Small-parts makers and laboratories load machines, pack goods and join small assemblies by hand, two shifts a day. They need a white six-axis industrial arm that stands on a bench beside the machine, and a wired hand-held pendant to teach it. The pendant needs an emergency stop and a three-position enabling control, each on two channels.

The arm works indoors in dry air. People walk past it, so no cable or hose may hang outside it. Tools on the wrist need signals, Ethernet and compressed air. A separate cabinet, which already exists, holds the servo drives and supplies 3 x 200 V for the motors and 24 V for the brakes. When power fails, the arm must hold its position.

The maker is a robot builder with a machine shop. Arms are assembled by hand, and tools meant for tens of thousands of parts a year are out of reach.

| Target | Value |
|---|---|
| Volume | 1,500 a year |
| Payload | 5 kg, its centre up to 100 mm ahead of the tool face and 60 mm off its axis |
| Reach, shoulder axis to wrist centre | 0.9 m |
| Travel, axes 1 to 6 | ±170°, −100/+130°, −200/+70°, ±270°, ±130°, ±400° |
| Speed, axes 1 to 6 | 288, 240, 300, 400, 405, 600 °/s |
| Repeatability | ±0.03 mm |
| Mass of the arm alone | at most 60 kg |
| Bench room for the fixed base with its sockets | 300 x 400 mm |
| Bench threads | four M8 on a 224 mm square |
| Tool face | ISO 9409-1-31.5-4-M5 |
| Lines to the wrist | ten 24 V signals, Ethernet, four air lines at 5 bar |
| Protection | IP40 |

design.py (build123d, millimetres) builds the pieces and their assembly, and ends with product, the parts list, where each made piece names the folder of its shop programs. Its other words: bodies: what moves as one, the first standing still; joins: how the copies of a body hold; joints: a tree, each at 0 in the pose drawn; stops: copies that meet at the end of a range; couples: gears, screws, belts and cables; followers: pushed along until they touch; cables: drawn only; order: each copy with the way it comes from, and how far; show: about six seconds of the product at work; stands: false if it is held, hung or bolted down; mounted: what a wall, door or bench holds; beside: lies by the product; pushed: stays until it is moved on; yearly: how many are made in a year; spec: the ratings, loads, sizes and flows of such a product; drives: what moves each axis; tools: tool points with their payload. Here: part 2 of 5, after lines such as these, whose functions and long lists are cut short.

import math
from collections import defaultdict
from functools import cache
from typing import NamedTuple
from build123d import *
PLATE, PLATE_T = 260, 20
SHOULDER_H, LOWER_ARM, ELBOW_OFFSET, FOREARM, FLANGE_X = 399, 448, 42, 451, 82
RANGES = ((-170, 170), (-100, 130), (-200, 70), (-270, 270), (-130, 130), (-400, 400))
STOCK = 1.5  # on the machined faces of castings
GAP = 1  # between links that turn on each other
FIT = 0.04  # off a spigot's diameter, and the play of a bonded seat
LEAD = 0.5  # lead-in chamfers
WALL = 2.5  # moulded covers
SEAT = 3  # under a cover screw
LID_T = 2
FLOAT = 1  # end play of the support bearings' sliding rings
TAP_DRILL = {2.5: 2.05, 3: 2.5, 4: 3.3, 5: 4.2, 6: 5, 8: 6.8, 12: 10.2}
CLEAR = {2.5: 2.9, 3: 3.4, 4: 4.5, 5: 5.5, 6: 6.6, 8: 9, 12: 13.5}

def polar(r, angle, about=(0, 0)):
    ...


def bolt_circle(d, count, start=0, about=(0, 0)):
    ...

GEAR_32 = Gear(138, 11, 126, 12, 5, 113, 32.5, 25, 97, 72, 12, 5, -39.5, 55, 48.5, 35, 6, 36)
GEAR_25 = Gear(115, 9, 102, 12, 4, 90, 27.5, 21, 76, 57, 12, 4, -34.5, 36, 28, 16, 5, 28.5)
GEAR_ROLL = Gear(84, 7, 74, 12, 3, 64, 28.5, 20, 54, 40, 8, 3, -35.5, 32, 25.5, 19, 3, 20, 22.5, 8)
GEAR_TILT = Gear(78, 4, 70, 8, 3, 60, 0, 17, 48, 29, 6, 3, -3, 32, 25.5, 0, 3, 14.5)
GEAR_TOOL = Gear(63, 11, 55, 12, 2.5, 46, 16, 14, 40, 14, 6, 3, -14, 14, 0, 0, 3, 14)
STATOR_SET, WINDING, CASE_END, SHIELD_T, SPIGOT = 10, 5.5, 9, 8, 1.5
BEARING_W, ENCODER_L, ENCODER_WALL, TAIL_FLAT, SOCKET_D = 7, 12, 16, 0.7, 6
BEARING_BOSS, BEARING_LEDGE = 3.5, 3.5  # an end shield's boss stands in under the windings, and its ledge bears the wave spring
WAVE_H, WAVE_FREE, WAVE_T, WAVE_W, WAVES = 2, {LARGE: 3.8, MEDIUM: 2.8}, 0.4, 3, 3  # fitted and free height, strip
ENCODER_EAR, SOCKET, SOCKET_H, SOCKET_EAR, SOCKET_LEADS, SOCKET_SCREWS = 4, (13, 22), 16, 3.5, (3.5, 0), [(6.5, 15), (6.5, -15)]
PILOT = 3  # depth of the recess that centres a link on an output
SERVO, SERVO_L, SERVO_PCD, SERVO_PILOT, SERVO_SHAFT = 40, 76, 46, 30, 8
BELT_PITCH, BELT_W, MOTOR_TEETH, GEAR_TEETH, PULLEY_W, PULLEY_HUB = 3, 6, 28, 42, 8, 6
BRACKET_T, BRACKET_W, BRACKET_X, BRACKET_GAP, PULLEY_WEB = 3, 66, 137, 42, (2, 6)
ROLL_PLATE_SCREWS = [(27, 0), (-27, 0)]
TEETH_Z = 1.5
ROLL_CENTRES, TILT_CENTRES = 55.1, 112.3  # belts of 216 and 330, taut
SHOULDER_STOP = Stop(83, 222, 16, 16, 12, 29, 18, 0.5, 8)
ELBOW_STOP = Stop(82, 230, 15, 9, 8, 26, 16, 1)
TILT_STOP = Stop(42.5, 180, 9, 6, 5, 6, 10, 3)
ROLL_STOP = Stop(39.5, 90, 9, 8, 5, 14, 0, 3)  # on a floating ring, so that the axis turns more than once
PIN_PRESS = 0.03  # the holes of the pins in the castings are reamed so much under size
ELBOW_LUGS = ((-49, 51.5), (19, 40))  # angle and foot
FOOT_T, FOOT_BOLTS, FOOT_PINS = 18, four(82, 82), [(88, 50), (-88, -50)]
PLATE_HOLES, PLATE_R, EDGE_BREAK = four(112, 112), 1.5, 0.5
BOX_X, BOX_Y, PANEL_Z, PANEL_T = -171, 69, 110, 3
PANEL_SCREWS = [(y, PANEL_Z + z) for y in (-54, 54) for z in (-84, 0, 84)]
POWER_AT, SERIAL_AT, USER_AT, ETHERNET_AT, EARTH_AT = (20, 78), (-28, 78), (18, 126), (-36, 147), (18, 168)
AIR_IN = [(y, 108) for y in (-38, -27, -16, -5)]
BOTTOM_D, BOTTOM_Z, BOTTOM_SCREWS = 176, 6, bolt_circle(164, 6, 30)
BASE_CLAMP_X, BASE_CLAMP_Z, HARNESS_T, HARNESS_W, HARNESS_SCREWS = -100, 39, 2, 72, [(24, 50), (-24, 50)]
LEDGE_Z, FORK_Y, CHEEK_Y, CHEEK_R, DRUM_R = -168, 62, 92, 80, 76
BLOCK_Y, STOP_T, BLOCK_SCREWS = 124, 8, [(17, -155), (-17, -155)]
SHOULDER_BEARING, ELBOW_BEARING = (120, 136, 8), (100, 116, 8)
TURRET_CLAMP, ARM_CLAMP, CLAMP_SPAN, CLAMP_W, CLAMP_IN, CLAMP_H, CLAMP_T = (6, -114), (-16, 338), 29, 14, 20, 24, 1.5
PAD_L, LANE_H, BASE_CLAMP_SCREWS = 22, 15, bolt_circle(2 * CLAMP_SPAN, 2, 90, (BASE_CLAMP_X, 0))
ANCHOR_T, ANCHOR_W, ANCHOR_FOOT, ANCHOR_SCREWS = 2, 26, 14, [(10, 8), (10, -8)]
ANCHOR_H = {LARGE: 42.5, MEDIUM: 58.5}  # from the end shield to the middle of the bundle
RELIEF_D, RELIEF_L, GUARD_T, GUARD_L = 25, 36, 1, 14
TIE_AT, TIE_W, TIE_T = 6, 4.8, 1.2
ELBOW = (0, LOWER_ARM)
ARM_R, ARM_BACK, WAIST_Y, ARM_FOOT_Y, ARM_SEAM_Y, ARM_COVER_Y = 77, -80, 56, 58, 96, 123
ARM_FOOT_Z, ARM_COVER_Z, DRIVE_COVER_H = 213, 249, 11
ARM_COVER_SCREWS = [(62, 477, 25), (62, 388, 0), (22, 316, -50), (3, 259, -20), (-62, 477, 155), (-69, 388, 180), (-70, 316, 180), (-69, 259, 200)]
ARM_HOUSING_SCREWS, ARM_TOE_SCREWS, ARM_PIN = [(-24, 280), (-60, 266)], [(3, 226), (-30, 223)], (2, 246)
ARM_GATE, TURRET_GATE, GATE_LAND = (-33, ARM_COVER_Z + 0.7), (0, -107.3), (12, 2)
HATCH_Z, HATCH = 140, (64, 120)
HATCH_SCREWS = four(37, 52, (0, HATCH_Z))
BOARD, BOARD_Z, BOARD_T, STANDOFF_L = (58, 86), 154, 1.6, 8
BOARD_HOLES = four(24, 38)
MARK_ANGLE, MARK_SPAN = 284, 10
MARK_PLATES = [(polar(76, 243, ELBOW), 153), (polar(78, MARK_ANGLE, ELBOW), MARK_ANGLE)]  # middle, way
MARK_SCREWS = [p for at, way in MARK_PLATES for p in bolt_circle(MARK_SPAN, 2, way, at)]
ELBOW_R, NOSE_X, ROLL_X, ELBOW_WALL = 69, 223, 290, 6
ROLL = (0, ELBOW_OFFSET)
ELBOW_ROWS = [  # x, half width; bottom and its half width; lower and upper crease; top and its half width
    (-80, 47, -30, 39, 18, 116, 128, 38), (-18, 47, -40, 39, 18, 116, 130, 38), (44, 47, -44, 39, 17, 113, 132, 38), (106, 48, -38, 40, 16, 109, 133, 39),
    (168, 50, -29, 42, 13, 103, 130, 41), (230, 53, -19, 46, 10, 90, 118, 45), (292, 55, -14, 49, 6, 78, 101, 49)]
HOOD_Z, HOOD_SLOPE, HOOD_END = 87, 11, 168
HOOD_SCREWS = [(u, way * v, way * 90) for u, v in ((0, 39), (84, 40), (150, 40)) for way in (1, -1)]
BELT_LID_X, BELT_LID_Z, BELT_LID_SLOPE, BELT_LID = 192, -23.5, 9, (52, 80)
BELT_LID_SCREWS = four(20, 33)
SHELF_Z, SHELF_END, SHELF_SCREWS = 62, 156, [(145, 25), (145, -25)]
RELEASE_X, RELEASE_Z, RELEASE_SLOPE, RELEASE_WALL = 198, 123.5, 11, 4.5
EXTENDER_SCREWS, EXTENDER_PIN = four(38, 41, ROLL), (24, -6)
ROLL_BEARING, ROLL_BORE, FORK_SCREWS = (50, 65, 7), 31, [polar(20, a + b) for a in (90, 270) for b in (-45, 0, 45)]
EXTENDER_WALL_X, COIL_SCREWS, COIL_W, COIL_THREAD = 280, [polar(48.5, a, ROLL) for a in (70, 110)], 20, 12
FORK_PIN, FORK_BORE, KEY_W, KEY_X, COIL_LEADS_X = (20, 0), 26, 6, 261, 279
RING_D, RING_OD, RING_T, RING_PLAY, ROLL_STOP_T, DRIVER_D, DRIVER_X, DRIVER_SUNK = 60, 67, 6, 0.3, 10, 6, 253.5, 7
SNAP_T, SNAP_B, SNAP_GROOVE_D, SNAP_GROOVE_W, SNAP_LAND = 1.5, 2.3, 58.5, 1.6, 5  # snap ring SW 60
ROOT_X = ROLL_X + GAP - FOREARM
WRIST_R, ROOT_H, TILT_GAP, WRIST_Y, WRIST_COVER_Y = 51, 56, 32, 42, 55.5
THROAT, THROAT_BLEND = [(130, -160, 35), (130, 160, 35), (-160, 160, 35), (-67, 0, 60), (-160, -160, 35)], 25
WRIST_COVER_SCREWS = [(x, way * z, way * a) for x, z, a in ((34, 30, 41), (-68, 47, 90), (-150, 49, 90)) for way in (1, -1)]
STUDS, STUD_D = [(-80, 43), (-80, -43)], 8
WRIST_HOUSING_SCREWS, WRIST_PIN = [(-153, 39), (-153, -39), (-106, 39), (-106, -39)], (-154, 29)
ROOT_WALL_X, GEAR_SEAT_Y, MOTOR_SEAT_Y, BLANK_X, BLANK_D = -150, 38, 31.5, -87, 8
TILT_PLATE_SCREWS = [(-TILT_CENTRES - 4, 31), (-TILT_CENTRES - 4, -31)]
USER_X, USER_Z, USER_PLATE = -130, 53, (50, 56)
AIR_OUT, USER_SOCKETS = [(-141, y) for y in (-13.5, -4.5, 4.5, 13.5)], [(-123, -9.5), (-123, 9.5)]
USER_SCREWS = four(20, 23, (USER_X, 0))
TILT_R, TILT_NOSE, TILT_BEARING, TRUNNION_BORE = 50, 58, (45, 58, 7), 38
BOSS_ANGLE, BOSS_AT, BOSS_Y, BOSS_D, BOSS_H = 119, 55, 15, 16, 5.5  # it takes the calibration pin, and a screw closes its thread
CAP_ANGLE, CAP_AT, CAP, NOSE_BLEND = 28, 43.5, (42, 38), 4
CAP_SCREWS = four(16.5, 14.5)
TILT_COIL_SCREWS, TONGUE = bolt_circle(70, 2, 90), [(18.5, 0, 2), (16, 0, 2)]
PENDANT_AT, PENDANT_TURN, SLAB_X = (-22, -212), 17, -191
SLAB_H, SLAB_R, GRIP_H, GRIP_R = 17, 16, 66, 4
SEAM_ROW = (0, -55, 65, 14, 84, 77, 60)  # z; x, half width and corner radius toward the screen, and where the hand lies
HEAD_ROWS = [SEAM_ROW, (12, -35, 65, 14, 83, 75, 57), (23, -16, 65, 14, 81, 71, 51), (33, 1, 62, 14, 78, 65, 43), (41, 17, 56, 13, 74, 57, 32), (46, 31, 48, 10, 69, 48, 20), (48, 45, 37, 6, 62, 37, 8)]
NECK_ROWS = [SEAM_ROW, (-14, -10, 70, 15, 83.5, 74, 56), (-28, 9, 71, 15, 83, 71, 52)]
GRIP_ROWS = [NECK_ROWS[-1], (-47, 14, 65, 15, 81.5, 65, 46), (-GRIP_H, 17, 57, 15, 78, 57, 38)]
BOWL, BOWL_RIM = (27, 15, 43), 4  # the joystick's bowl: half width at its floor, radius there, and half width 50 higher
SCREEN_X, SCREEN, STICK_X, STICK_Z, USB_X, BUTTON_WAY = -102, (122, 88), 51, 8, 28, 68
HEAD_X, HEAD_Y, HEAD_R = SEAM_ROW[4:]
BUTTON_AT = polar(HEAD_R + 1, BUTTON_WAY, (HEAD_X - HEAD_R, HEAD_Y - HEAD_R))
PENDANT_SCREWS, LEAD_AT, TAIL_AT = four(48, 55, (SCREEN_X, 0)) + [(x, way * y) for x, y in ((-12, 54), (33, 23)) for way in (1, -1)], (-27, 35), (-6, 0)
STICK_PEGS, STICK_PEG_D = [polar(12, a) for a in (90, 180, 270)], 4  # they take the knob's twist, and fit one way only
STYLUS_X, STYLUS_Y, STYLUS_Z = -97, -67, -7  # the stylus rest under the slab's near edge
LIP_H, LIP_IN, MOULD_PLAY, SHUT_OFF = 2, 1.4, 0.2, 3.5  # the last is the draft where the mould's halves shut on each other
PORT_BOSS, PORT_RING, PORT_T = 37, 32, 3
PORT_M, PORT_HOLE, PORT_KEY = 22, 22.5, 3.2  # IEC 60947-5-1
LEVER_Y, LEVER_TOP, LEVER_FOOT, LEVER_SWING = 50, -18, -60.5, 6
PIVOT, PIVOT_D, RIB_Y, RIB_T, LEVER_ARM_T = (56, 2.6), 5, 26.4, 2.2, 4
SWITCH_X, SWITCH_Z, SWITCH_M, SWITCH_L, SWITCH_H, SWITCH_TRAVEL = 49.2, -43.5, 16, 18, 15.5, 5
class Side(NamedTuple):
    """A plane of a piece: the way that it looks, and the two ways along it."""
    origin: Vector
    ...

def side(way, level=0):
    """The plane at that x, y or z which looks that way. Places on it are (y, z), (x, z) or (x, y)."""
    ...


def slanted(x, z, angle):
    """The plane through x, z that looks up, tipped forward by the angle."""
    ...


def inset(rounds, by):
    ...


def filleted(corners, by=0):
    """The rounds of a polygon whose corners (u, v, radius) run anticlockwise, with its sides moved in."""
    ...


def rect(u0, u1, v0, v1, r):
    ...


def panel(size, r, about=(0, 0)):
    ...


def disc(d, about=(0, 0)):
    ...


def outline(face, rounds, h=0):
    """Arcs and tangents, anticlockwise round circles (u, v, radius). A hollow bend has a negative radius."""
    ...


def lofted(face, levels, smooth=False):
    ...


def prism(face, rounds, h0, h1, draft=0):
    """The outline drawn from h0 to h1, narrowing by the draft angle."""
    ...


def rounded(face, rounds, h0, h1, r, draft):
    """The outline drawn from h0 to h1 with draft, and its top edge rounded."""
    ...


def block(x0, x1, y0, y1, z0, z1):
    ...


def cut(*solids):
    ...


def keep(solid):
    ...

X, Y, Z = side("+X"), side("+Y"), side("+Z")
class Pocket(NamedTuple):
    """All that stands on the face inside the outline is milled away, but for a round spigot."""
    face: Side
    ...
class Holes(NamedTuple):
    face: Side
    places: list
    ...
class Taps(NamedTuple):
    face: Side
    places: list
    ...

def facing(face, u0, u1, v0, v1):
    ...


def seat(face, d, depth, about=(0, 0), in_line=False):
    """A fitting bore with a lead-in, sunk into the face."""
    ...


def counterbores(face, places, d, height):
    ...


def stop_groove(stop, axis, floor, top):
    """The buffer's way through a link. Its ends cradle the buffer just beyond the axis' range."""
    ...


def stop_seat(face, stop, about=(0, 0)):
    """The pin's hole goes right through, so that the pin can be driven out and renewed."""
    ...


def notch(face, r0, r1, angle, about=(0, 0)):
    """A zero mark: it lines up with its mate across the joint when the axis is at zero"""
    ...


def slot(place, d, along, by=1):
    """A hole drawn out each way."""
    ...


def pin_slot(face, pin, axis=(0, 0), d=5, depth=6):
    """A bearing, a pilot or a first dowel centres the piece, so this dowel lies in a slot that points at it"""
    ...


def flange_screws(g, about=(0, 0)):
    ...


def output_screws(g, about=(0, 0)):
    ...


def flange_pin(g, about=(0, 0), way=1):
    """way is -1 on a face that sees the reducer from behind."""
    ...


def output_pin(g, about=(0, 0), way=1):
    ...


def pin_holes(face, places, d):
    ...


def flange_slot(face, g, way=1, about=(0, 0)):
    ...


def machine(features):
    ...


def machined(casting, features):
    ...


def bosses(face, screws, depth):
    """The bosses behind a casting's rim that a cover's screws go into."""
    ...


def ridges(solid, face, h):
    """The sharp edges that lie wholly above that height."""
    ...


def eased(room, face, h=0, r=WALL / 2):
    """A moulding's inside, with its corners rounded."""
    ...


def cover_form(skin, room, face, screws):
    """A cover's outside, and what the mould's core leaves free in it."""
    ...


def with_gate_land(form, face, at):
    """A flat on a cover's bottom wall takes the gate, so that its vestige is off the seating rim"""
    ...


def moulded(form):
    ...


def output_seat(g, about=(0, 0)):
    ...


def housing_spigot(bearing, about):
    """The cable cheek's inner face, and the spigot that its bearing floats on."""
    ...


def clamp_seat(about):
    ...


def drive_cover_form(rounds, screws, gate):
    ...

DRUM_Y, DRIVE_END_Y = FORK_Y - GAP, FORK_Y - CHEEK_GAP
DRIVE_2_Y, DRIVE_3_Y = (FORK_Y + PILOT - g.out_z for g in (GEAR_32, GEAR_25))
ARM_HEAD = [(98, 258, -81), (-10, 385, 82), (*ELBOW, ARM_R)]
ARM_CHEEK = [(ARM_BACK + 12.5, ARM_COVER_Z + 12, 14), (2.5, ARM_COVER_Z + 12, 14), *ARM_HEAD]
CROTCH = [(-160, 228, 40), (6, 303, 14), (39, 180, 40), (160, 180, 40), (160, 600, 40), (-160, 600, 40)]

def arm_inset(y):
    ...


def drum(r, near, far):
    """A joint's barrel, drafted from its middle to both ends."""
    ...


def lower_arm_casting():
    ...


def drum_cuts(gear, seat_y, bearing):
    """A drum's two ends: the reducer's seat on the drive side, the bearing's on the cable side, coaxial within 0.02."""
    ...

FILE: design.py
LOWER_ARM_CUTS = [
    *drum_cuts(GEAR_32, DRIVE_2_Y, SHOULDER_BEARING),
    stop_groove(SHOULDER_STOP, 2, FORK_Y - SHOULDER_STOP.high - GAP, DRIVE_END_Y),
    notch(side("-Y", -DRUM_Y), DRUM_R - 4, DRUM_R + 1, 200),
    facing(side("+Y", CHEEK_Y), -95, 95, 232, 540),
    *output_seat(GEAR_25, ELBOW),
    Taps(side("+Y", CHEEK_Y), ARM_COVER_SCREWS, 3, 7),
    facing(side("-Y", -ARM_FOOT_Y), -100, 40, 190, 315),
    Taps(side("-Y", -ARM_FOOT_Y), ARM_HOUSING_SCREWS + ARM_TOE_SCREWS, 5, 10),
    Holes(side("-Y", -ARM_FOOT_Y), [ARM_PIN], 5, 8, reamed=True),
    *stop_seat(side("-Y", FORK_Y), ELBOW_STOP, ELBOW),
    *(Pocket(side("-Y", FORK_Y + LID_T), slot(at, 10.5, way, MARK_SPAN / 2), LID_T) for at, way in MARK_PLATES),
    Taps(side("-Y", FORK_Y + LID_T), MARK_SCREWS, 3, 7),
    Pocket(side("-X", ARM_BACK), panel((130, HATCH[1] + 12), 9, (0, HATCH_Z)), 3),
    Taps(side("-X", ARM_BACK), HATCH_SCREWS, 3, 10),
]


def make_lower_arm():
    return machined(lower_arm_casting(), LOWER_ARM_CUTS)


def cable_ramp():
    """The harness climbs from the waist into the cable housing."""
    return lofted(Y, [(y, rect(-56 + k, -12 - k, z, 268 - k, 6)) for k, (y, z) in enumerate(((-55, 232), (-68, 234), (-86, 249)))])


@cache
def arm_housing_casting():
    rounds = [(ARM_BACK + 12, 200, 14), (3, 200, 14), *ARM_HEAD]
    front = filleted([(STOCK - FORK_Y, ARM_FOOT_Z, 0.1), (-40, ARM_FOOT_Z + 1, 1), (-40, 560, 1), (-130, 560, 1), (-130, 288, 1), (-FORK_Y, ARM_FOOT_Z + 0.5, 2)])
    with BuildPart() as body:
        add(lofted(Y, [(y, inset(rounds, arm_inset(FORK_Y) + arm_inset(y + FORK_Y - STOCK))) for y in (STOCK - ARM_FOOT_Y, STOCK - FORK_Y, -ARM_SEAM_Y - STOCK)]))
        keep(prism(X, front, -100, 100))
        heel = filleted([(-120, 190, 6), (-66, 190, 6), (-68, 228, 12), (-86, 254, 6), (-120, 254, 6)])
        cut(lofted(Y, [(y, inset(heel, -arm_inset(y + FORK_Y - STOCK))) for y in (-50, STOCK - FORK_Y, -100)]))
        cut(prism(Y, filleted(CROTCH, 3), STOCK - FORK_Y, -50, -45))
        add(prism(Y, disc(ELBOW_BEARING[0] + 2 * STOCK + 1, ELBOW), -FORK_Y, ELBOW_BEARING[2] + GAP + STOCK - FORK_Y, 3))
        cut(prism(Y, inset(ARM_CHEEK, 8), -ARM_SEAM_Y - 3, -FORK_Y - 8, 3).cut(*bosses(side("-Y", -ARM_SEAM_Y), ARM_COVER_SCREWS, 30)))
        cut(prism(Y, disc(ELBOW_BEARING[0] - 9, ELBOW), -45, -75, -3))
        cut(cable_ramp())
    return body.part, []


ARM_HOUSING_CUTS = [
    facing(side("-Y", -ARM_SEAM_Y), -95, 95, 232, 540),
    Taps(side("-Y", -ARM_SEAM_Y), ARM_COVER_SCREWS, 3, 7),
    *counterbores(side("-Y", -FORK_Y - 7), ARM_HOUSING_SCREWS, 10, 2),
    *counterbores(side("-Y", -ARM_FOOT_Y - 4), ARM_TOE_SCREWS, 10, 18),
    *housing_spigot(ELBOW_BEARING, ELBOW),
    Pocket(side("+Y", -FORK_Y), disc(250, ELBOW), STOCK + 1, spigot=ELBOW_BEARING[0] + 4),
    facing(side("+Y", -ARM_FOOT_Y), -100, 40, 190, 315),
    Holes(side("+Y", -ARM_FOOT_Y), ARM_HOUSING_SCREWS + ARM_TOE_SCREWS, CLEAR[5], 12),
    pin_slot(side("+Y", -ARM_FOOT_Y), ARM_PIN, ELBOW),
    *clamp_seat(ARM_CLAMP),
]


def make_arm_cable_housing():
    return machined(arm_housing_casting(), ARM_HOUSING_CUTS)


@cache
def arm_cable_cover_form():
    face, top = side("-Y", -ARM_SEAM_Y), ARM_COVER_Y - ARM_SEAM_Y

    def body(wall):
        rounds = inset(ARM_CHEEK, arm_inset(ARM_SEAM_Y) + wall)
        crown = filleted([(-80, 225, 1), (-80, 560, 1), (-ARM_COVER_Y + 3, 560, 1), (-ARM_COVER_Y - 1, 400, 1500), (-ARM_COVER_Y + 1, 292, 110), (-91, 225, 1)], wall)
        return lofted(face, [(-bool(wall), rounds), (SEAT + 1, inset(rounds, 0.3)), (top + 3, inset(rounds, 9))]) & prism(X, crown, -100, 100)
    skin = body(0).solid()
    return with_gate_land(cover_form(skin.fillet(3, ridges(skin, face, SEAT + 2)), eased(body(WALL), face), face, ARM_COVER_SCREWS), face, ARM_GATE)


def make_arm_cable_cover():
    return moulded(arm_cable_cover_form())


def arm_drive_cover_form():
    return drive_cover_form(inset(ARM_CHEEK, arm_inset(CHEEK_Y)), ARM_COVER_SCREWS, ARM_GATE)


def make_arm_drive_cover():
    return moulded(arm_drive_cover_form())


# ---- Elbow housing, its cover and the extender
HOOD = slanted(0, HOOD_Z, -HOOD_SLOPE)
LEAD_WAY = rect(-26, 26, 86, 105, 9)  # the wrist's cables pass over the fourth reducer
RELEASE_FACE = slanted(RELEASE_X, RELEASE_Z, RELEASE_SLOPE)
BELT_LID_FACE = slanted(BELT_LID_X, BELT_LID_Z, 180 - BELT_LID_SLOPE)


@cache
def forearm_skin(wall=0):
    """The eight-sided body from behind the elbow to the roll seam, slightly crowned above and below."""
    def section(half, bottom, foot, low, high, top, head):
        flank = [(foot, bottom, 6), (half, low, 30), (half - 2, high, 10), (head, top, 6)]
        return filleted([(0, bottom - 1.2, 300), *flank, (0, top + 1.2, 300), *[(-y, z, r) for y, z, r in flank[::-1]]], wall)
    back = [(-20, -70, 5), (320, -70, 5), (320, 160, 5), (30, 160, 5), (-58, 118, 20), (-66, 20, 40)]
    with BuildPart() as skin:
        add(lofted(X, [(x, section(*row)) for x, *row in ELBOW_ROWS], smooth=True))
        keep(lofted(Y, [(y, filleted(back, wall + by)) for y, by in ((-60, 16), (-36, 1), (0, 0), (36, 1), (60, 16))]))
    return skin.part


def hood_room(h, end):
    """All that lies over the seam of the elbow's cover."""
    return lofted(HOOD, [(h, rect(-120, end, -90, 90, 9)), (70, rect(-120, end - 3, -90, 90, 9))])


@cache
def elbow_casting():
    with BuildPart() as body:
        add(forearm_skin())
        cut(block(NOSE_X + STOCK, 320, -90, 90, -90, 160), prism(HOOD, rect(-120, HOOD_END - STOCK, -90, 90, 9), STOCK, 70))
        add(drum(ELBOW_R, DRUM_Y, DRIVE_END_Y))
        add(lofted(Y, [(-59, [(0, 0, 66), (4, 2, 63)]), (-36, [(0, 0, 66), (72, 18, 52)]), (0, [(0, 0, 66.8), (72, 18, 52.8)]), (34, [(0, 0, 66), (50, 14, 52)])]))  # blend from the drum into the flank
        lug = filleted([(58, -17, 2), (ELBOW_STOP.r + 4, -11, 3), (ELBOW_STOP.r + 4, 11, 3), (58, 17, 2)])
        add([prism(Y, lug, y, DRIVE_END_Y + STOCK, 2).rotate(Axis.Y, -angle) for angle, y in ELBOW_LUGS])
    with BuildPart() as core:
        add(forearm_skin(ELBOW_WALL))
        cut(block(NOSE_X - 12, 320, -90, 90, -90, 160), block(BRACKET_X - 1, SHELF_END, -70, 70, SHELF_Z - 8, SHELF_Z + STOCK))
        cut(*bosses(HOOD, HOOD_SCREWS, 14), prism(RELEASE_FACE, panel((30, 46), 8), -RELEASE_WALL, 5))
        cut(prism(Y, disc(2 * ELBOW_R - 4), DRIVE_3_Y - 14, 70))
        add(prism(Y, disc(2 * ELBOW_R - 16), -47, DRIVE_3_Y - 14))
        add(lofted(Y, [(-42, [(0, 0, 58), (14, 4, 54)]), (-30, [(0, 0, 59), (60, 17, 46)]), (0, [(0, 0, 59), (60, 17, 46)])]))
        add(prism(Y, disc(ELBOW_BEARING[1] - 5), -90, -40))
        add(prism(Y, disc(GEAR_25.body - 2 * STOCK), 0, 60))
        add(prism(Y, disc(GEAR_25.od - 2), DRIVE_3_Y + STOCK, 90))
        add(prism(X, disc(GEAR_ROLL.body - 2 * STOCK, ROLL), NOSE_X - 20, NOSE_X + 25))
        add(prism(X, inset(LEAD_WAY, STOCK), NOSE_X - 20, NOSE_X + 25))
    return body.part, [core.part]


ELBOW_CUTS = [
    *drum_cuts(GEAR_25, DRIVE_3_Y, ELBOW_BEARING),
    stop_groove(ELBOW_STOP, 3, FORK_Y - ELBOW_STOP.high - 3.5, DRIVE_END_Y),
    notch(side("+Y", DRIVE_END_Y), ELBOW_R - 4, ELBOW_R + 1, MARK_ANGLE),
    facing(side("+X", NOSE_X), -70, 70, -40, 135),
    seat(side("+X", NOSE_X), GEAR_ROLL.body, 13, ROLL),
    Pocket(side("+X", NOSE_X - 13), LEAD_WAY, 13),
    Taps(side("+X", NOSE_X), flange_screws(GEAR_ROLL, ROLL), 3, 13),
    flange_slot(side("+X", NOSE_X), GEAR_ROLL, about=ROLL),
    Taps(side("+X", NOSE_X), EXTENDER_SCREWS, 5, 14.5),
    Holes(side("+X", NOSE_X), [EXTENDER_PIN], 5, 8, reamed=True),
    Pocket(HOOD, rect(-85, HOOD_END, -70, 70, 9), 18),
    Taps(HOOD, HOOD_SCREWS, 3, 7),
    Pocket(side("+Z", SHELF_Z), rect(BRACKET_X - 9, SHELF_END + 4, -34.5, 34.5, 7), STOCK + 1),
    Pocket(BELT_LID_FACE, inset(panel(BELT_LID, 5), -0.5), 5),
    Pocket(BELT_LID_FACE.up(-8), panel((40, 52), 7, (-2, 0)), 8),
    Taps(BELT_LID_FACE, BELT_LID_SCREWS, 3, 10),
    Pocket(RELEASE_FACE, [(0, 10, 11), (0, -10, 11)], 5),
    Holes(RELEASE_FACE, [(0, 0)], 12.4, RELEASE_WALL + 1),
]
SHELF_TAPS = Taps(side("+Z", SHELF_Z), SHELF_SCREWS, 4, 11)


def make_elbow_housing():
    return machined(elbow_casting(), [*ELBOW_CUTS, SHELF_TAPS])


@cache
def elbow_cover_form():
    room = eased(forearm_skin(WALL) & hood_room(-1, HOOD_END - 0.5 - WALL), HOOD)
    outside, (room, *holes) = cover_form(forearm_skin() & hood_room(0, HOOD_END - 0.5), room, HOOD, HOOD_SCREWS)
    return outside, [eased(room, HOOD), *holes]


def make_elbow_cover():
    return moulded(elbow_cover_form())


def extender_room(grown=0):
    rear, front = [(*ROLL, 46.5), (16, 96, 12), (-16, 96, 12)], [(*ROLL, 45), (17, 85, 11), (-17, 85, 11)]
    return lofted(X, [(NOSE_X - 3, inset(rear, -grown)), (EXTENDER_WALL_X - STOCK + grown, inset(front, -grown))])


@cache
def extender_casting():
    with BuildPart() as body:
        add(forearm_skin())
        keep(block(NOSE_X - STOCK, ROLL_X + STOCK, -90, 90, -90, 160))
        cut(extender_room(), prism(X, disc(ROLL_BEARING[1] - 8, ROLL), ROLL_X + 3, EXTENDER_WALL_X - 3, 3))
    return body.part, []


EXTENDER_CUTS = [
    facing(side("-X", NOSE_X), -70, 70, -40, 135),
    Pocket(side("-X", EXTENDER_WALL_X), [(*ROLL, 44.5), (17, 85, 10), (-17, 85, 10)], STOCK + 1),
    Holes(side("-X", NOSE_X), EXTENDER_SCREWS, CLEAR[5], 34),
    pin_slot(side("-X", NOSE_X), EXTENDER_PIN, ROLL),
    facing(side("+X", ROLL_X), -70, 70, -30, 115),
    seat(side("+X", ROLL_X), ROLL_BEARING[1] + FIT, ROLL_BEARING[2], ROLL),
    *counterbores(side("+X", ROLL_X - 6), EXTENDER_SCREWS, 10, 6),
    Holes(side("+X", ROLL_X - 6), EXTENDER_SCREWS, CLEAR[5], 30),
    *counterbores(side("+X", ROLL_X - 4), COIL_SCREWS, 6, 4),
    Holes(side("+X", ROLL_X - 4), COIL_SCREWS, CLEAR[3], 10),
    notch(side("+X", ROLL_X), ROOT_H - 3, ROOT_H + 7, 90, ROLL),
]


def make_extender():
    return machined(extender_casting(), EXTENDER_CUTS)


# ---- Wrist
def wrist_side(by=0, root=ROOT_X, r=3):
    return [(0, 0, WRIST_R - by), (root + r, ROOT_H - by - r, r), (root + r, by + r - ROOT_H, r)]


def throat():
    """The room that the tilt housing and the flange swing in, scooped round from cheek to cheek."""
    with BuildPart() as room:
        add(prism(Y, filleted(THROAT), -TILT_GAP - 4, TILT_GAP))
        fillet(ridges(room.part, Y, -WRIST_Y), THROAT_BLEND)
        keep(block(ROOT_X, WRIST_R + 20, -WRIST_Y, WRIST_Y, -ROOT_H - 20, ROOT_H + 20))
    return room.part


@cache
def fork_casting():
    top, rear = WRIST_Y + STOCK, ROOT_X - GAP - 3 - STOCK
    with BuildPart() as body:
        add(lofted(Y, [(-TILT_GAP - STOCK, wrist_side(1.2, ROOT_X - STOCK)), (TILT_GAP, wrist_side(-0.2, ROOT_X - STOCK - 1.4)), (top, wrist_side(0.1, ROOT_X - STOCK - 1.1))]))
        add(prism(X, disc(ROLL_BEARING[0] + 8), ROOT_X, rear, 5))
        cut(prism(Y, wrist_side(6, ROOT_X + 6, 8), top + 1, GEAR_SEAT_Y + STOCK, 3).cut(*bosses(side("+Y", WRIST_Y), WRIST_COVER_SCREWS, 10)))
        chamber = filleted([(ROOT_WALL_X + STOCK, -34, 4), (-96, -32, 8), (-80, 0, 30), (-96, 32, 8), (ROOT_WALL_X + STOCK, 34, 4)])
        cut(prism(Y, chamber, MOTOR_SEAT_Y - 5, -40, -1.2))
        cut(prism(Y, rect(-146, -115, -46, 46, 5), MOTOR_SEAT_Y - 10, -40, -1.2))
    return body.part, [throat()]

FORK_CUTS = [
    facing(side("+Y", WRIST_Y), -180, 65, -70, 70),
    Pocket(side("+Y", GEAR_SEAT_Y), disc(GEAR_TILT.od + 1), WRIST_Y - GEAR_SEAT_Y),
    seat(side("+Y", GEAR_SEAT_Y), GEAR_TILT.body, 7),
    Taps(side("+Y", GEAR_SEAT_Y), flange_screws(GEAR_TILT), 3, 7),
    Holes(side("+Y", GEAR_SEAT_Y), flange_pin(GEAR_TILT), GEAR_TILT.pin, 7, reamed=True),
    Holes(side("+Y", GEAR_SEAT_Y + STOCK), [TILT_STOP.place()], TILT_STOP.pin - PIN_PRESS, 8.5, reamed=True),
    Pocket(side("+Y", MOTOR_SEAT_Y), panel((54, 78), 7, (-TILT_CENTRES, 0)), 9),
    Pocket(side("+Y", MOTOR_SEAT_Y - 6), panel((SERVO + 6, SERVO + 3), 5, (-TILT_CENTRES, 0)), 6),
    Taps(side("+Y", MOTOR_SEAT_Y), TILT_PLATE_SCREWS, 4, 7),
    Taps(side("+Y", WRIST_Y), WRIST_COVER_SCREWS, 3, 6),
    facing(side("-Y", -TILT_GAP), -180, -55, -70, 70),
    Taps(side("-Y", -TILT_GAP), WRIST_HOUSING_SCREWS, 4, 9),
    Holes(side("-Y", -TILT_GAP), [WRIST_PIN], 5, 8, reamed=True),
    Pocket(side("-X", ROOT_X - GAP - 3), disc(80), STOCK + 1),
    Pocket(side("-X", ROOT_X - GAP), disc(90), 4, fit=True, spigot=ROLL_BORE - FIT, mouth=3),
    Pocket(side("-X", ROOT_X), disc(150), 4, spigot=ROLL_BEARING[0] - 1.5),
    notch(side("-X", ROOT_X), ROOT_H - 3, ROOT_H + 1, 90),
    Pocket(side("-X", ROOT_WALL_X + 3), disc(FORK_BORE), 17),
    Holes(side("-X", ROOT_X - GAP), FORK_SCREWS, CLEAR[4], 14),
    pin_holes(side("-X", ROOT_X - GAP), [FORK_PIN], 4),
    Pocket(side("+Z", USER_Z), inset(panel(USER_PLATE, 5, (USER_X, 0)), -0.5), 5),
    Pocket(side("+Z", 30), panel((34, 38), 5, (USER_X, 0)), USER_Z - 30),
    Taps(side("+Z", USER_Z), USER_SCREWS, 3, 7),
    *counterbores(side("+X", ROOT_WALL_X), FORK_SCREWS, BLANK_D, 77),  # a straight driver reaches the root's screws
]


def make_wrist_fork():
    return machined(fork_casting(), FORK_CUTS)


@cache
def wrist_housing_casting():
    with BuildPart() as body:
        add(lofted(Y, [(STOCK - TILT_GAP, wrist_side(0)), (-WRIST_Y - STOCK, wrist_side(0.4, ROOT_X + 0.4))]))
        cut(prism(Y, rect(-146, -86, -27, 27, 8), -28, -46, -3), prism(Y, disc(TILT_BEARING[1] - 8), -28, -46, -3))
    return body.part, []


WRIST_HOUSING_CUTS = [
    facing(side("+Y", -TILT_GAP), -180, 65, -70, 70),
    seat(side("+Y", -TILT_GAP), TILT_BEARING[1] + FIT, TILT_BEARING[2] + GAP),
    Holes(side("+Y", -TILT_GAP), WRIST_HOUSING_SCREWS, CLEAR[4], 12),
    pin_slot(side("+Y", -TILT_GAP), WRIST_PIN),
    notch(side("+Y", -TILT_GAP), TILT_R - 3, WRIST_R + 2, 90),
    facing(side("-Y", -WRIST_Y), -180, 65, -70, 70),
    *counterbores(side("-Y", 5 - WRIST_Y), WRIST_HOUSING_SCREWS, 8, 5),
    Taps(side("-Y", -WRIST_Y), WRIST_COVER_SCREWS + TILT_COIL_SCREWS, 3, 6),
]


def make_wrist_cable_housing():
    return machined(wrist_housing_casting(), WRIST_HOUSING_CUTS)


@cache
def wrist_cover_form():
    face, top = side("+Y", WRIST_Y), WRIST_COVER_Y - WRIST_Y
    skin = lofted(face, [(h, wrist_side(by, ROOT_X + h / 30)) for h, by in ((0, 0.2), (4, 1), (7.5, 3.6), (10.5, 9.5), (top, 20))], smooth=True)
    room = lofted(face, [(h, wrist_side(by, ROOT_X + WALL + h / 30)) for h, by in ((-1, 2.6), (3, 3.4), (5.6, 5.3), (8.2, 10.4), (top - WALL, 20.4))], smooth=True)
    studs = [prism(face, disc(STUD_D, p), 2, top, 3) for p in STUDS]
    outside, (room, *holes) = cover_form(skin.fuse(*studs).cut(*(prism(face, disc(TAP_DRILL[3], p), top - 3, top) for p in STUDS)), room, face, WRIST_COVER_SCREWS)
    return outside, [eased(room, face, r=0.8), *holes]


def make_wrist_cover():
    return moulded(wrist_cover_form())


TILT_Y = TILT_GAP - GAP
TRUNNION_Y = TILT_GAP + GAP + TILT_BEARING[2]
CAP_FACE = slanted(*polar(CAP_AT, 90 - CAP_ANGLE), CAP_ANGLE)
BOSS_FACE = slanted(*polar(BOSS_AT, BOSS_ANGLE), 90 - BOSS_ANGLE)
TILT_OUT_Y = GEAR_SEAT_Y + GEAR_TILT.flange - GEAR_TILT.out_z


@cache
def tilt_casting():
    with BuildPart() as body:
        add(drum(TILT_R, TILT_Y, TILT_Y))
        add(lofted(X, [(10, disc(GEAR_TOOL.od - 2)), (TILT_NOSE + STOCK, disc(GEAR_TOOL.od - 1.5))]))
        fillet(body.edges(Select.NEW), NOSE_BLEND)
        add(prism(Y, disc(TILT_BEARING[0] + 7), -TILT_Y, -TRUNNION_Y - STOCK, 3))
        add(lofted(Y, [(y, rect(40, BOSS_AT + STOCK - by, by - 9.5, 9.5 - by, 1)) for y, by in ((-3, 7), (0, 0), (BOSS_Y + BOSS_D / 2 + 2, 0.5))]).rotate(Axis.Y, -BOSS_ANGLE))  # the boss is milled from this pad
    with BuildPart() as core:
        add(prism(Y, disc(2 * TILT_R - 14), 6 - TILT_Y, TILT_OUT_Y - 4 - STOCK))
        cut(prism(CAP_FACE, panel((90, 90), 5), -8, 20))
        add(prism(X, disc(GEAR_TOOL.body - 2 * STOCK), 30, TILT_NOSE + 25))
        add(prism(Y, disc(TRUNNION_BORE - 2 * STOCK), -65, 0))
    return body.part, [core.part]


TILT_CUTS = [
    Pocket(side("+Y", TILT_Y), disc(2 * TILT_R + 10), STOCK + 1),
    Pocket(side("+Y", TILT_OUT_Y + PILOT), disc(GEAR_TILT.body + 2), TILT_Y - TILT_OUT_Y - PILOT),
    seat(side("+Y", TILT_OUT_Y + PILOT), GEAR_TILT.out_d, PILOT),
    Holes(side("+Y", TILT_OUT_Y), output_screws(GEAR_TILT), CLEAR[3], 7),
    Holes(side("+Y", TILT_OUT_Y), output_pin(GEAR_TILT), GEAR_TILT.pin, 7, reamed=True),
    stop_groove(TILT_STOP, 5, TILT_GAP - TILT_STOP.high - 0.5, TILT_Y),
    Pocket(BOSS_FACE, disc(BOSS_D + 8, (0, BOSS_Y)), STOCK + 1),
    Pocket(BOSS_FACE.up(-BOSS_H), disc(2 * (TILT_Y + BOSS_Y) + 6, (0, BOSS_Y)), BOSS_H + STOCK + 1, spigot=BOSS_D, mouth=BOSS_H),
    Taps(BOSS_FACE, [(0, BOSS_Y)], 5, 7.3),
    Pocket(side("-Y", -TRUNNION_Y), disc(60), STOCK + 1),
    Pocket(side("-Y", FLOAT - TILT_GAP - GAP), disc(84), TILT_BEARING[2] + FLOAT + 1, fit=True, spigot=TILT_BEARING[0] - FIT / 2, mouth=TILT_BEARING[2] + FLOAT),
    Pocket(side("-Y", -TILT_Y), disc(2 * TILT_R + 10), 3, spigot=TILT_BEARING[0] + 3),
    Pocket(side("-Y", TILT_OUT_Y - 4), disc(TRUNNION_BORE), TRUNNION_Y + TILT_OUT_Y - 4),
    Pocket(side("-Y", -TILT_GAP), TONGUE, TRUNNION_Y - TILT_GAP),
    notch(side("-Y", -TILT_Y), TILT_R - 3, TILT_R + 2, 90),
    Pocket(side("+X", TILT_NOSE), disc(76), STOCK + 1),
    seat(side("+X", TILT_NOSE), GEAR_TOOL.body, 25),
    Taps(side("+X", TILT_NOSE), flange_screws(GEAR_TOOL), 2.5, 6),
    pin_holes(side("+X", TILT_NOSE), flange_pin(GEAR_TOOL), GEAR_TOOL.pin),
    Pocket(CAP_FACE, inset(panel(CAP, 4), -0.5), 9),
    Pocket(CAP_FACE.up(-10), panel((24, 22), 5), 10),
    Taps(CAP_FACE, CAP_SCREWS, 3, 5),
]


def make_tilt_housing():
    return machined(tilt_casting(), TILT_CUTS)


# ---- Pendant
KEY_FACE = slanted(3, 33.5, -31)
SLAB = rect(SLAB_X, 28, -68, 68, 30)


def pendant_slab(way, wall):
    """One half of the flat part that holds the screen."""
    return rounded(side("+Z" if way > 0 else "-Z"), inset(SLAB, wall), -bool(wall), SLAB_H - wall, SLAB_R - wall, 0.6)


def pendant_head(x0, y0, r0, x1, y1, r1):
    """The head seen from above: it grows out of the slab's sides, and is round where the hand lies."""
    return [(x0 + r0, y0 - r0, r0), (x0 + r0, r0 - y0, r0), (x1 - r1, r1 - y1, r1), (x1 - r1, y1 - r1, r1)]


def pendant_loft(rows, wall, first, last):
    """The head above the seam, or the neck or the grip under it; with a wall, the room inside, whose ends move toward the seam."""
    way = math.copysign(1, rows[-1][0])
    moves = [first, *[0.8 * wall] * (len(rows) - 2), last]
    return lofted(Z, [(z - way * by, inset(pendant_head(*row), wall)) for (z, *row), by in zip(rows, moves)], smooth=True)


def bowl(wall):
    """The hollow between the horns, round behind the joystick and open toward the hand."""
    half, r, top = BOWL
    rounds = inset(filleted([(-60, STICK_Z, 1), (half, STICK_Z, r), (top, STICK_Z + 50, 1), (-60, STICK_Z + 50, 1)]), -wall)
    section = (Face(outline(X.up(STICK_X), rounds)) & block(0, 100, 0, 100, 0, 100)).face()
    channel = Solid.extrude(section, (60, 0, 0))
    return Solid.revolve(section, 180, Axis((STICK_X, 0, 0), (0, 0, 1))) + channel + channel.mirror(Plane.XZ)


def port(at, way, lean):
    """The flat seat of a round part on the seam. It leans with the draft of that half of the shell."""
    u = Vector(*polar(1, way + 90))
    out = Vector(*polar(1, way)).rotate(Axis((0, 0, 0), u), -lean)
    return Side(Vector(*at), out, u, out.cross(u))


PORTS, RING_PORTS, TOP_PORTS = ((port(BUTTON_AT, BUTTON_WAY, lean), port((USB_X, -HEAD_Y - 1), 270, lean)) for lean in (-0.6, 0.6, SHUT_OFF))
BUTTON_PORT, USB_PORT = PORTS
PORT_HOLES = [Holes(face, [(0, v)], d, PORT_T + 0.5) for face in PORTS for v, d in ((-PORT_HOLE / 2, PORT_KEY), (0, PORT_HOLE))]


def port_bosses(way):
    return [prism(face, disc(PORT_BOSS), -12, 0) & prism(Z, disc(300), 0, 30 * way) for face in (TOP_PORTS if way > 0 else PORTS)]


def seam(by, z0, z1):
    """The outline of the shells' seam, moved in."""
    return prism(Z, inset(SLAB, by), z0, z1) + prism(Z, inset(pendant_head(*SEAM_ROW[1:]), by), z0, z1)


def pivot_ribs(height):
    return [prism(Z, rect(SWITCH_X - 2, PIVOT[0] + 6, y - RIB_T / 2, y + RIB_T / 2, 1), 0, height, -0.6) for y in (RIB_Y, -RIB_Y)]


def lever_outline(foot=LEVER_FOOT):
    return [(LEVER_Y - 4, foot + 4, 4), (13, LEVER_TOP - 37, 35), (0, LEVER_TOP - 70, 70), (-13, LEVER_TOP - 37, 35), (4 - LEVER_Y, foot + 4, 4)]


def lever_window():
    return prism(X, inset(lever_outline(LEVER_FOOT - 1.2), -2 * MOULD_PLAY), PIVOT[0] - 3, 130, -0.6) - block(0, PIVOT[0] + 9, -40, 40, -70, 0)


@cache
def pendant_top_form():
    def body(wall):
        with BuildPart() as half:
            add(pendant_loft(HEAD_ROWS, wall, bool(wall), wall))
            cut(bowl(wall))
            fillet(ridges(half.part, Z, 1), BOWL_RIM - wall)
            cut(prism(KEY_FACE, panel((200, 200), 5), -wall, 80))
            add(pendant_slab(1, wall))
        return half.part
    posts = [prism(Z, disc(6, p), 0, 30, -1) - prism(Z, disc(2.3, p), 0, 9) for p in PENDANT_SCREWS]
    fork = prism(Y, [(*PIVOT, (PIVOT_D + MOULD_PLAY) / 2), (PIVOT[0], -2, PIVOT_D / 2 + MOULD_PLAY)], -40, 40)
    ribs = [rib - fork for rib in pivot_ribs(15)]
    beads = [prism(Z, slot((SCREEN_X, way * 50), 1.6, 90, 3), SLAB_H - 1, SLAB_H + 0.5, 10) for way in (1, -1)]
    holes = [prism(Z, disc(12.4, (STICK_X, 0)), 0, STICK_Z), prism(Z, slot(TAIL_AT, 3.5, 90, 7), 15, 35, 1) & body(0)]
    holes += [prism(Z, disc(STICK_PEG_D + MOULD_PLAY, (STICK_X + x, y)), STICK_Z - WALL - 1, STICK_Z, 0.6) for x, y in STICK_PEGS]
    tunnels = [prism(face, disc(PORT_RING + 2 * MOULD_PLAY), -14, 1) & prism(top, disc(2 * PORT_RING), -20, 0) for face, top in zip(RING_PORTS, TOP_PORTS)]
    rebate = seam(LIP_IN - MOULD_PLAY, -1, LIP_H + MOULD_PLAY) - seam(WALL + 2, -2, 2 * LIP_H)
    return body(0).fuse(*port_bosses(1), *beads), [body(WALL).cut(*posts, *ribs), rebate, *holes, *tunnels]


def screen_window():
    return prism(Z, panel(SCREEN, 2, (SCREEN_X, 0)), SLAB_H - WALL, 30, -5)


def make_pendant_top():
    outside, hollows = pendant_top_form()
    return moulded((outside - screen_window(), hollows))


@cache
def pendant_grip(wall=0):
    with BuildPart() as grip:
        add(pendant_loft(GRIP_ROWS, wall, 0, wall))
        fillet(grip.faces().sort_by(Axis.Z)[0].edges(), GRIP_R - wall)
        add(pendant_loft(NECK_ROWS, wall, bool(wall), 0))
    return grip.part


@cache
def pendant_bottom_form():
    wells = [prism(Z, disc(6.5, p), -WALL, -70, -1) for p in PENDANT_SCREWS]
    posts = [prism(Z, disc(10, p), 0, -70, -1) for p in PENDANT_SCREWS]
    straps, backs = ([prism(Z, inset(panel((28, 20), 2, (20, way * 57)), -wall), wall - 57, -70, -2) for way in (1, -1)] for wall in (0, WALL))  # recesses for a hand strap
    rest = (slot((STYLUS_X, STYLUS_Y), 18, 0, 6), STYLUS_Z), (panel((8, 18), 2, (STYLUS_X + 21, STYLUS_Y)), STYLUS_Z - 2)  # a finger hollow and a notch
    hollows, linings = ([prism(Z, inset(rounds, -wall), z + wall, -SLAB_H - 1, -2) for rounds, z in rest] for wall in (0, WALL - 0.5))
    wall = prism(Z, rect(SWITCH_X - WALL + 0.2, SWITCH_X - 0.2, -36, 36, 1), SWITCH_Z + 19, -70, -0.6)
    wall -= prism(X, [(0, SWITCH_Z, (SWITCH_M + MOULD_PLAY) / 2), (0, 0, SWITCH_M / 2 + 0.7)], SWITCH_X - 5, SWITCH_X + 5)
    lip = (seam(LIP_IN, -0.5, LIP_H) - seam(WALL - 0.1, -1, LIP_H)).cut(*(prism(face, disc(PORT_BOSS), -20, 5) for face in PORTS))
    rings = [prism(top, disc(PORT_RING), -2 * PORT_T, 0) & prism(face, disc(PORT_BOSS), -PORT_T, 1) & prism(Z, disc(300), 0, 30) for face, top in zip(PORTS, RING_PORTS)]
    holes = [prism(Z, disc(3.2, p), -WALL, 1) for p in PENDANT_SCREWS] + [prism(Z, disc(12.4, LEAD_AT), -SLAB_H, -10)]
    nuts = [prism(face, disc(PORT_RING + MOULD_PLAY), -14, -PORT_T) for face in PORTS]
    outside = (pendant_slab(-1, 0) + pendant_grip()).fuse(*port_bosses(-1), *rings, *lip.solids()).cut(*wells, *straps, *hollows)
    room = (pendant_slab(-1, WALL) + pendant_grip(WALL)).cut(*posts, *backs, *linings, wall, *pivot_ribs(-70))
    return outside, [eased(room, side("-Z"), GRIP_H - 6), *holes, *nuts]


def make_pendant_bottom():
    outside, hollows = pendant_bottom_form()
    return machined((outside, [*hollows, lever_window()]), PORT_HOLES)


@cache
def enabling_lever_form():
    """A cap in the grip that hangs on two pins. The switch's spring holds its ears against the shell."""
    (back, top), inner = PIVOT, RIB_Y + RIB_T / 2 + 6 * MOULD_PLAY
    with BuildPart() as cap:
        add(pendant_grip() & prism(X, lever_outline(), back, 110, 0.6))
        cut(prism(X, slot((0, -37), 15, 0, 22), back, 110, -1) - pendant_grip(0.8))  # the fingers' hollow
        add(pendant_grip(WALL + 0.15) & prism(X, panel((140, 3), 1, (0, -48)), back, 75, 0.6))
        for way in (1, -1):
            y = way * (inner + LEVER_ARM_T / 2)
            add(lofted(X, [(back + h, rect(y - t / 2, y + t / 2, LEVER_TOP - 12, z, 0.5)) for h, t, z in ((0, LEVER_ARM_T, top + 2), (4, LEVER_ARM_T - 0.1, top + 1), (16, LEVER_ARM_T - 0.4, LEVER_TOP - 6))]))
            add(prism(Y, disc(PIVOT_D, PIVOT), way * (RIB_Y - 3), way * (inner + LEVER_ARM_T - 1)))
    pusher = prism(X, slot((0, SWITCH_Z), WALL, 0, 4), SWITCH_X + 0.1 + SWITCH_H, 90, -0.6)
    room = eased(pendant_grip(WALL) & prism(X, inset(lever_outline(), 2), back - 1, 110, 0.6), X, back) - pusher
    return cap.part, [room, prism(X, rect(-inner - 1.2, inner + 1.2, -70, -55, 1), back - 1, back + 14, SHUT_OFF), prism(X, rect(-inner + 0.05, inner - 0.05, -34, LEVER_TOP + 1, 1), back - 1, back + 11, SHUT_OFF)]


def make_enabling_lever():
    return moulded(enabling_lever_form())


# ---- Plates, lids, brackets and stops
PLATE_TOP = side("+Z", PLATE_T)
PLATE_CUTS = [Taps(PLATE_TOP, FOOT_BOLTS, 12, PLATE_T + 4), Holes(PLATE_TOP, PLATE_HOLES, CLEAR[8], PLATE_T + 1, sink=1), Holes(PLATE_TOP, FOOT_PINS, 6, 9, reamed=True)]


def make_mounting_plate():
    with BuildPart() as plate:
        with BuildSketch():
            RectangleRounded(PLATE, PLATE, PLATE_R)
        extrude(amount=PLATE_T)
        chamfer(plate.edges().group_by(Axis.Z)[0] + plate.edges().group_by(Axis.Z)[-1], EDGE_BREAK)
        machine(PLATE_CUTS)
    return plate.part


def sheet(rounds, thickness, *holes):
    """A flat piece on z = 0. holes: (places, diameter)."""
    with BuildPart() as flat:
        add(prism(Z, rounds, 0, thickness))
        for places, d in holes:
            with Locations(*places):
                Hole(d / 2)
    return flat.part


def make_bottom_cover():
    return sheet(disc(BOTTOM_D), PANEL_T, (BOTTOM_SCREWS, CLEAR[4]))


def make_connector_plate():
    sockets = [([POWER_AT], 32.4), ([SERIAL_AT, USER_AT], 20.4), ([ETHERNET_AT], 12.4), ([EARTH_AT, *HARNESS_SCREWS], CLEAR[4])]
    return sheet(panel((122, 184), 8, (0, PANEL_Z)), PANEL_T, (PANEL_SCREWS, CLEAR[4]), (AIR_IN, 5.3), *sockets)


def make_belt_lid():
    return sheet(panel(BELT_LID, 5), LID_T, (BELT_LID_SCREWS, CLEAR[3]))


def make_tilt_cap():
    return sheet(panel(CAP, 4), LID_T, (CAP_SCREWS, CLEAR[3]))


def make_user_plate():
    return sheet(panel(USER_PLATE, 5, (USER_X, 0)), LID_T, (USER_SCREWS, CLEAR[3]), (USER_SOCKETS, 12.4), (AIR_OUT, 5.3))


BATTERY_Z = 95
BOARD_POSTS = [(y, BOARD_Z + z) for y, z in BOARD_HOLES]
BATTERY_POSTS = bolt_circle(48, 2, 0, (0, BATTERY_Z))


def make_board_hatch():
    return sheet(panel((86, HATCH[1] + 10), 8, (0, HATCH_Z)), LID_T, (HATCH_SCREWS, CLEAR[3]), (BOARD_POSTS + BATTERY_POSTS, 4.2))


def make_feedback_board():
    return sheet(panel(BOARD, 3), BOARD_T, (BOARD_HOLES, 3.2))


def make_zero_mark():
    return sheet(slot((0, 0), 9, 0, MARK_SPAN / 2), LID_T, (bolt_circle(MARK_SPAN, 2), CLEAR[3]))


def make_calibration_block():
    """To calibrate axis 1, it is run against a gauge sleeve that is set on the stop's pin."""
    return sheet(rect(-28, 28, -165, -145, 3), STOP_T, (BLOCK_SCREWS, CLEAR[8]))


# The roll shaft's pin picks up the ring's pin, and carries it round to an end of the stop plate
RING_LAG = 180 - math.degrees(math.asin((DRIVER_D + ROLL_STOP.d) / 2 / ROLL_STOP.r))
RING_TURN = RANGES[3][1] + ROLL_STOP.past - RING_LAG
STOP_SCREWS = flange_screws(GEAR_ROLL)[7:]
STOP_HOLES = Holes(Z.up(ROLL_STOP_T), STOP_SCREWS, CLEAR[3], ROLL_STOP_T + 1)
RING_HOLE = Holes(Z.up(RING_T), [ROLL_STOP.place()], ROLL_STOP.pin, RING_T + 1, reamed=True)


def roll_stop_blank():
    half = 180 - RING_TURN - math.degrees(math.asin(ROLL_STOP.d / 2 / ROLL_STOP.r))
    with BuildPart() as plate:
        with BuildSketch() as segment:
            Circle(ROLL_STOP.r + 5)
            Circle(GEAR_ROLL.body / 2 + 0.5, mode=Mode.SUBTRACT)
            Polygon((0, 0), *(polar(GEAR_ROLL.od, 270 + a) for a in (-half, 0, half)), align=None, mode=Mode.INTERSECT)
            fillet(segment.vertices(), 1)
        extrude(amount=ROLL_STOP_T)
    return plate.part


def stop_ring_blank():
    with BuildPart() as ring:
        with BuildSketch() as flat:
            Circle(RING_OD / 2)
            SlotCenterPoint((0, RING_OD / 2), ROLL_STOP.place(), 11)
            fillet(flat.vertices().filter_by(lambda v: 0 < v.Y < RING_OD / 2), 1)
            Circle((RING_D + RING_PLAY) / 2, mode=Mode.SUBTRACT)
        extrude(amount=RING_T)
    return ring.part


def make_roll_stop():
    return machined((roll_stop_blank(), []), [STOP_HOLES])


def make_stop_ring():
    return machined((stop_ring_blank(), []), [RING_HOLE])


SERVO_SCREWS = bolt_circle(SERVO_PCD, 2, 45)
PULLEY_AT = BRACKET_T + 1 + PULLEY_HUB  # from a motor's face to its pulley's teeth
ROLL_PULLEY_X = NOSE_X + GEAR_ROLL.in_z + PULLEY_WEB[0]
ROLL_MOTOR_X, ROLL_MOTOR_Z = ROLL_PULLEY_X - PULLEY_W - TEETH_Z - PULLEY_AT, ELBOW_OFFSET + ROLL_CENTRES


def motor_plate(size, screws, along):
    """It slides on its two slots to tension the belt"""
    with BuildPart() as plate:
        add(sheet(panel(size, 7), BRACKET_T, ([(0, 0)], SERVO_PILOT + 0.4), (SERVO_SCREWS, CLEAR[4])))
        cut(*(prism(Z, slot(p, CLEAR[4], along), 0, BRACKET_T) for p in screws))
    return plate.part


def make_tilt_motor_plate():
    return motor_plate((48, 76), [(x + TILT_CENTRES, z) for x, z in TILT_PLATE_SCREWS], 0)


def make_roll_motor_plate():
    return motor_plate((BRACKET_W, 44), ROLL_PLATE_SCREWS, 90)


def bent(corners, thickness, width):
    """A strip along the corners (x, z) of its middle line, bent to an inside radius of one thickness."""
    with BuildPart() as strip:
        with BuildSketch(Plane.XZ) as section:
            with BuildLine():
                FilletPolyline(*corners, radius=1.5 * thickness)
            trace(line_width=thickness)
        extrude(section.sketch, amount=width / 2, both=True)
    return strip.part


UPRIGHT_X = ROLL_MOTOR_X + BRACKET_T
BRACKET_LINE = [(BRACKET_X, SHELF_Z + BRACKET_T / 2), (UPRIGHT_X + BRACKET_T / 2, SHELF_Z + BRACKET_T / 2), (UPRIGHT_X + BRACKET_T / 2, ROLL_MOTOR_Z + 16)]
BRACKET_THROAT = rect(-BRACKET_GAP / 2, BRACKET_GAP / 2, ROLL_MOTOR_Z - 21, ROLL_MOTOR_Z + 30, 4)
BRACKET_TAPS = Taps(side("+X", UPRIGHT_X + BRACKET_T), [(y, ROLL_MOTOR_Z + z) for y, z in ROLL_PLATE_SCREWS], 4, BRACKET_T + 2)
HARNESS_LINE = [(-BASE_CLAMP_X - 10, BASE_CLAMP_Z - HARNESS_T / 2), (-BOX_X - HARNESS_T / 2, BASE_CLAMP_Z - HARNESS_T / 2), (-BOX_X - HARNESS_T / 2, BASE_CLAMP_Z + 17)]
CLAMP_LINE = [(way * x, z + CLAMP_T / 2) for way in (-1, 1) for x, z in ((CLAMP_IN, CLAMP_H), (CLAMP_IN, 0), (CLAMP_SPAN + 7, 0))[::way]]


def make_roll_motor_bracket():
    with BuildPart() as bracket:
        add(bent(BRACKET_LINE, BRACKET_T, BRACKET_W))
        cut(prism(X, BRACKET_THROAT, UPRIGHT_X - 1, UPRIGHT_X + 5))
        machine([Holes(side("+Z", SHELF_Z + BRACKET_T), SHELF_SCREWS, CLEAR[4], 5), BRACKET_TAPS])
    return bracket.part


def make_harness_bracket():
    """It carries the base's clamp out with the connector plate. Its x runs rearward"""
    with BuildPart() as bracket:
        add(bent(HARNESS_LINE, HARNESS_T, HARNESS_W))
        machine([Holes(side("+Z", BASE_CLAMP_Z), [(-x, y) for x, y in BASE_CLAMP_SCREWS], CLEAR[4], 3), Holes(side("+X", -BOX_X), HARNESS_SCREWS, CLEAR[4], 3)])
    return bracket.part


def anchor_line(m):
    return [(-ANCHOR_FOOT, ANCHOR_T / 2), (-ANCHOR_T / 2, ANCHOR_T / 2), (-ANCHOR_T / 2, ANCHOR_H[m] + GUARD_L / 2 - GUARD_T)]


def tie_slots(m):
    return [panel((TIE_W + 2.4, 3), 1.2, (way * TIE_AT, ANCHOR_H[m] - GUARD_L / 2 - 1.5)) for way in (1, -1)]


def make_harness_anchor(m):
    """The harness is tied across its capped tongue in a soft sleeve, so that the joint's loop pulls on no plug and meets no steel"""
    with BuildPart() as anchor:
        add(bent(anchor_line(m), ANCHOR_T, ANCHOR_W))
        cut(*(prism(X, rounds, -ANCHOR_T, 0) for rounds in tie_slots(m)))
        machine([Holes(side("+Z", ANCHOR_T), [(-u, v) for u, v in ANCHOR_SCREWS], CLEAR[3], 3)])
    return anchor.part


def make_cable_clamp():
    with BuildPart() as clamp:
        add(bent(CLAMP_LINE, CLAMP_T, CLAMP_W))
        machine([Holes(side("+Z", CLAMP_T), bolt_circle(2 * CLAMP_SPAN, 2), CLEAR[4], 3)])
    return clamp.part


# ---- Turned pieces but for the flange
class Turning(NamedTuple):
    """Outside and bore as (radius, z), both upward, what is milled afterwards, and grooves as (diameter, from, width)."""
    outside: list
    bore: list
    cuts: list
    grooves: tuple = ()


def steps(*rows, ends=(-LEAD, -LEAD)):
    """A stepped profile from rows (diameter, from, to), with a chamfer at each end."""
    line = [(d / 2, z) for d, *span in rows for z in span]
    (r0, z0), (r1, z1) = line[0], line[-1]
    return [(r0 + ends[0], z0), (r0, z0 + abs(ends[0])), *line[1:-1], (r1, z1 - abs(ends[1])), (r1 + ends[1], z1)]


def bores(*rows):
    return steps(*rows, ends=(0.3, 0.3))


def lathed(turning):
    with BuildPart() as piece:
        with BuildSketch(Plane.XZ) as section:
            Polygon(*turning.outside, *turning.bore[::-1], align=None)
        revolve(section.sketch, Axis.Z)
        for d, z, width in turning.grooves:
            cut(tube(d, 2 * d, z, z + width))
        machine(turning.cuts)
    return piece.part


class Levels(NamedTuple):
    back: float
    stack_top: float
    stack_end: float
    case_end: float
    bearing: float
    shield: float
    brake: float
    end: float


def levels(m):
    """The heights of a motor's parts under its reducer's flange."""
    back = -m.gear.depth
    case_end = back - STATOR_SET - m.stack - CASE_END
    shield = case_end - SHIELD_T
    return Levels(back, back - STATOR_SET, case_end + CASE_END, case_end, case_end + BEARING_BOSS, shield, shield - m.brake_l, shield - m.brake_l - ENCODER_L)


def ties(m):
    return bolt_circle(m.tie_pcd, 4, m.way + 45)


def brake_screws(m):
    return bolt_circle(m.brake_pcd, 3, 30)


def beside_brake(m, angle, places):
    """Places on an end shield, given outward from the brake's side and across."""
    return [polar(v, angle + 90, polar(m.brake / 2 + 0.5 + u, angle)) for u, v in places]


def encoder_screws(m):
    return bolt_circle(m.brake_pcd, 2)


def encoder_socket(m):
    return 0, -m.tail / 2 - 5


def input_screws(gear):
    return bolt_circle(gear.in_pcd, 6)


def motor_housing_turning(m):
    z = levels(m)
    bore = bores((m.od + FIT, z.case_end, z.stack_top), (m.od - 4, z.stack_top, z.back))
    return Turning(steps((m.case, z.case_end, z.back)), bore, [Holes(side("+Z", z.back), ties(m), 4.5, z.back - z.case_end + 0.5)])

def end_shield_turning(m):
    """The bearing's outer ring slides in the seat, on a wave spring that takes up the drive's stack of lengths."""
    z = levels(m)
    spigot, floor = z.case_end + SPIGOT, z.bearing - BEARING_W - WAVE_H
    outside = steps((m.case, z.shield, z.case_end), (m.od, z.case_end, spigot), (m.bearing + 8, spigot, z.bearing))
    bore = bores((m.bearing - 2 * BEARING_LEDGE, z.shield, floor), (m.bearing + FIT / 2, floor, z.bearing))
    face = side("-Z", z.shield)
    seats = beside_brake(m, m.way - 180, SOCKET_SCREWS) + beside_brake(m, m.way, ANCHOR_SCREWS)
    leads = Holes(face, beside_brake(m, m.way - 180, [SOCKET_LEADS]), SOCKET_D, 11)
    return Turning(outside, bore, [Holes(face, ties(m), CLEAR[m.tie_m], 9), leads, Taps(face, brake_screws(m), 3, 11), Taps(face, seats, 3, 5.5)])


def rotor_shaft_turning(m):
    z, g = levels(m), m.gear
    rows = (m.tail - FIT / 2, z.end, z.bearing), (m.tail + 2, z.bearing, z.stack_end), (m.hub - FIT, z.stack_end, z.stack_top), (m.hub + 3, z.stack_top, g.in_z + PILOT)
    flats = [Pocket(side("-Z", z.shield), panel((18, 40), 7, p), z.shield - z.end) for p in bolt_circle(m.tail - 2 * TAIL_FLAT + 18, 2)]
    holes = Holes(side("+Z", g.in_z), input_screws(g), CLEAR[3], g.in_z - z.stack_end + 0.5)
    return Turning(steps(*rows), bores((g.bore, z.end, g.in_z), (g.in_d, g.in_z, g.in_z + PILOT)), [holes, *flats])


def make_motor_housing(m):
    return lathed(motor_housing_turning(m))


def make_end_shield(m):
    return lathed(end_shield_turning(m))


def make_rotor_shaft(m):
    return lathed(rotor_shaft_turning(m))


ROLL_OUT_X, ROLL_FLOOR, ROLL_D, COLLAR_END, ROLL_SEAT = NOSE_X + GEAR_ROLL.out_z, 5, 68, 15.5, 20
ROLL_L, ROLL_SKIRT = ROLL_X - ROLL_OUT_X, GEAR_ROLL.proud - GAP
SNAP_Z = SNAP_LAND - ROLL_SKIRT
RING_Z = SNAP_Z + SNAP_T + RING_PLAY
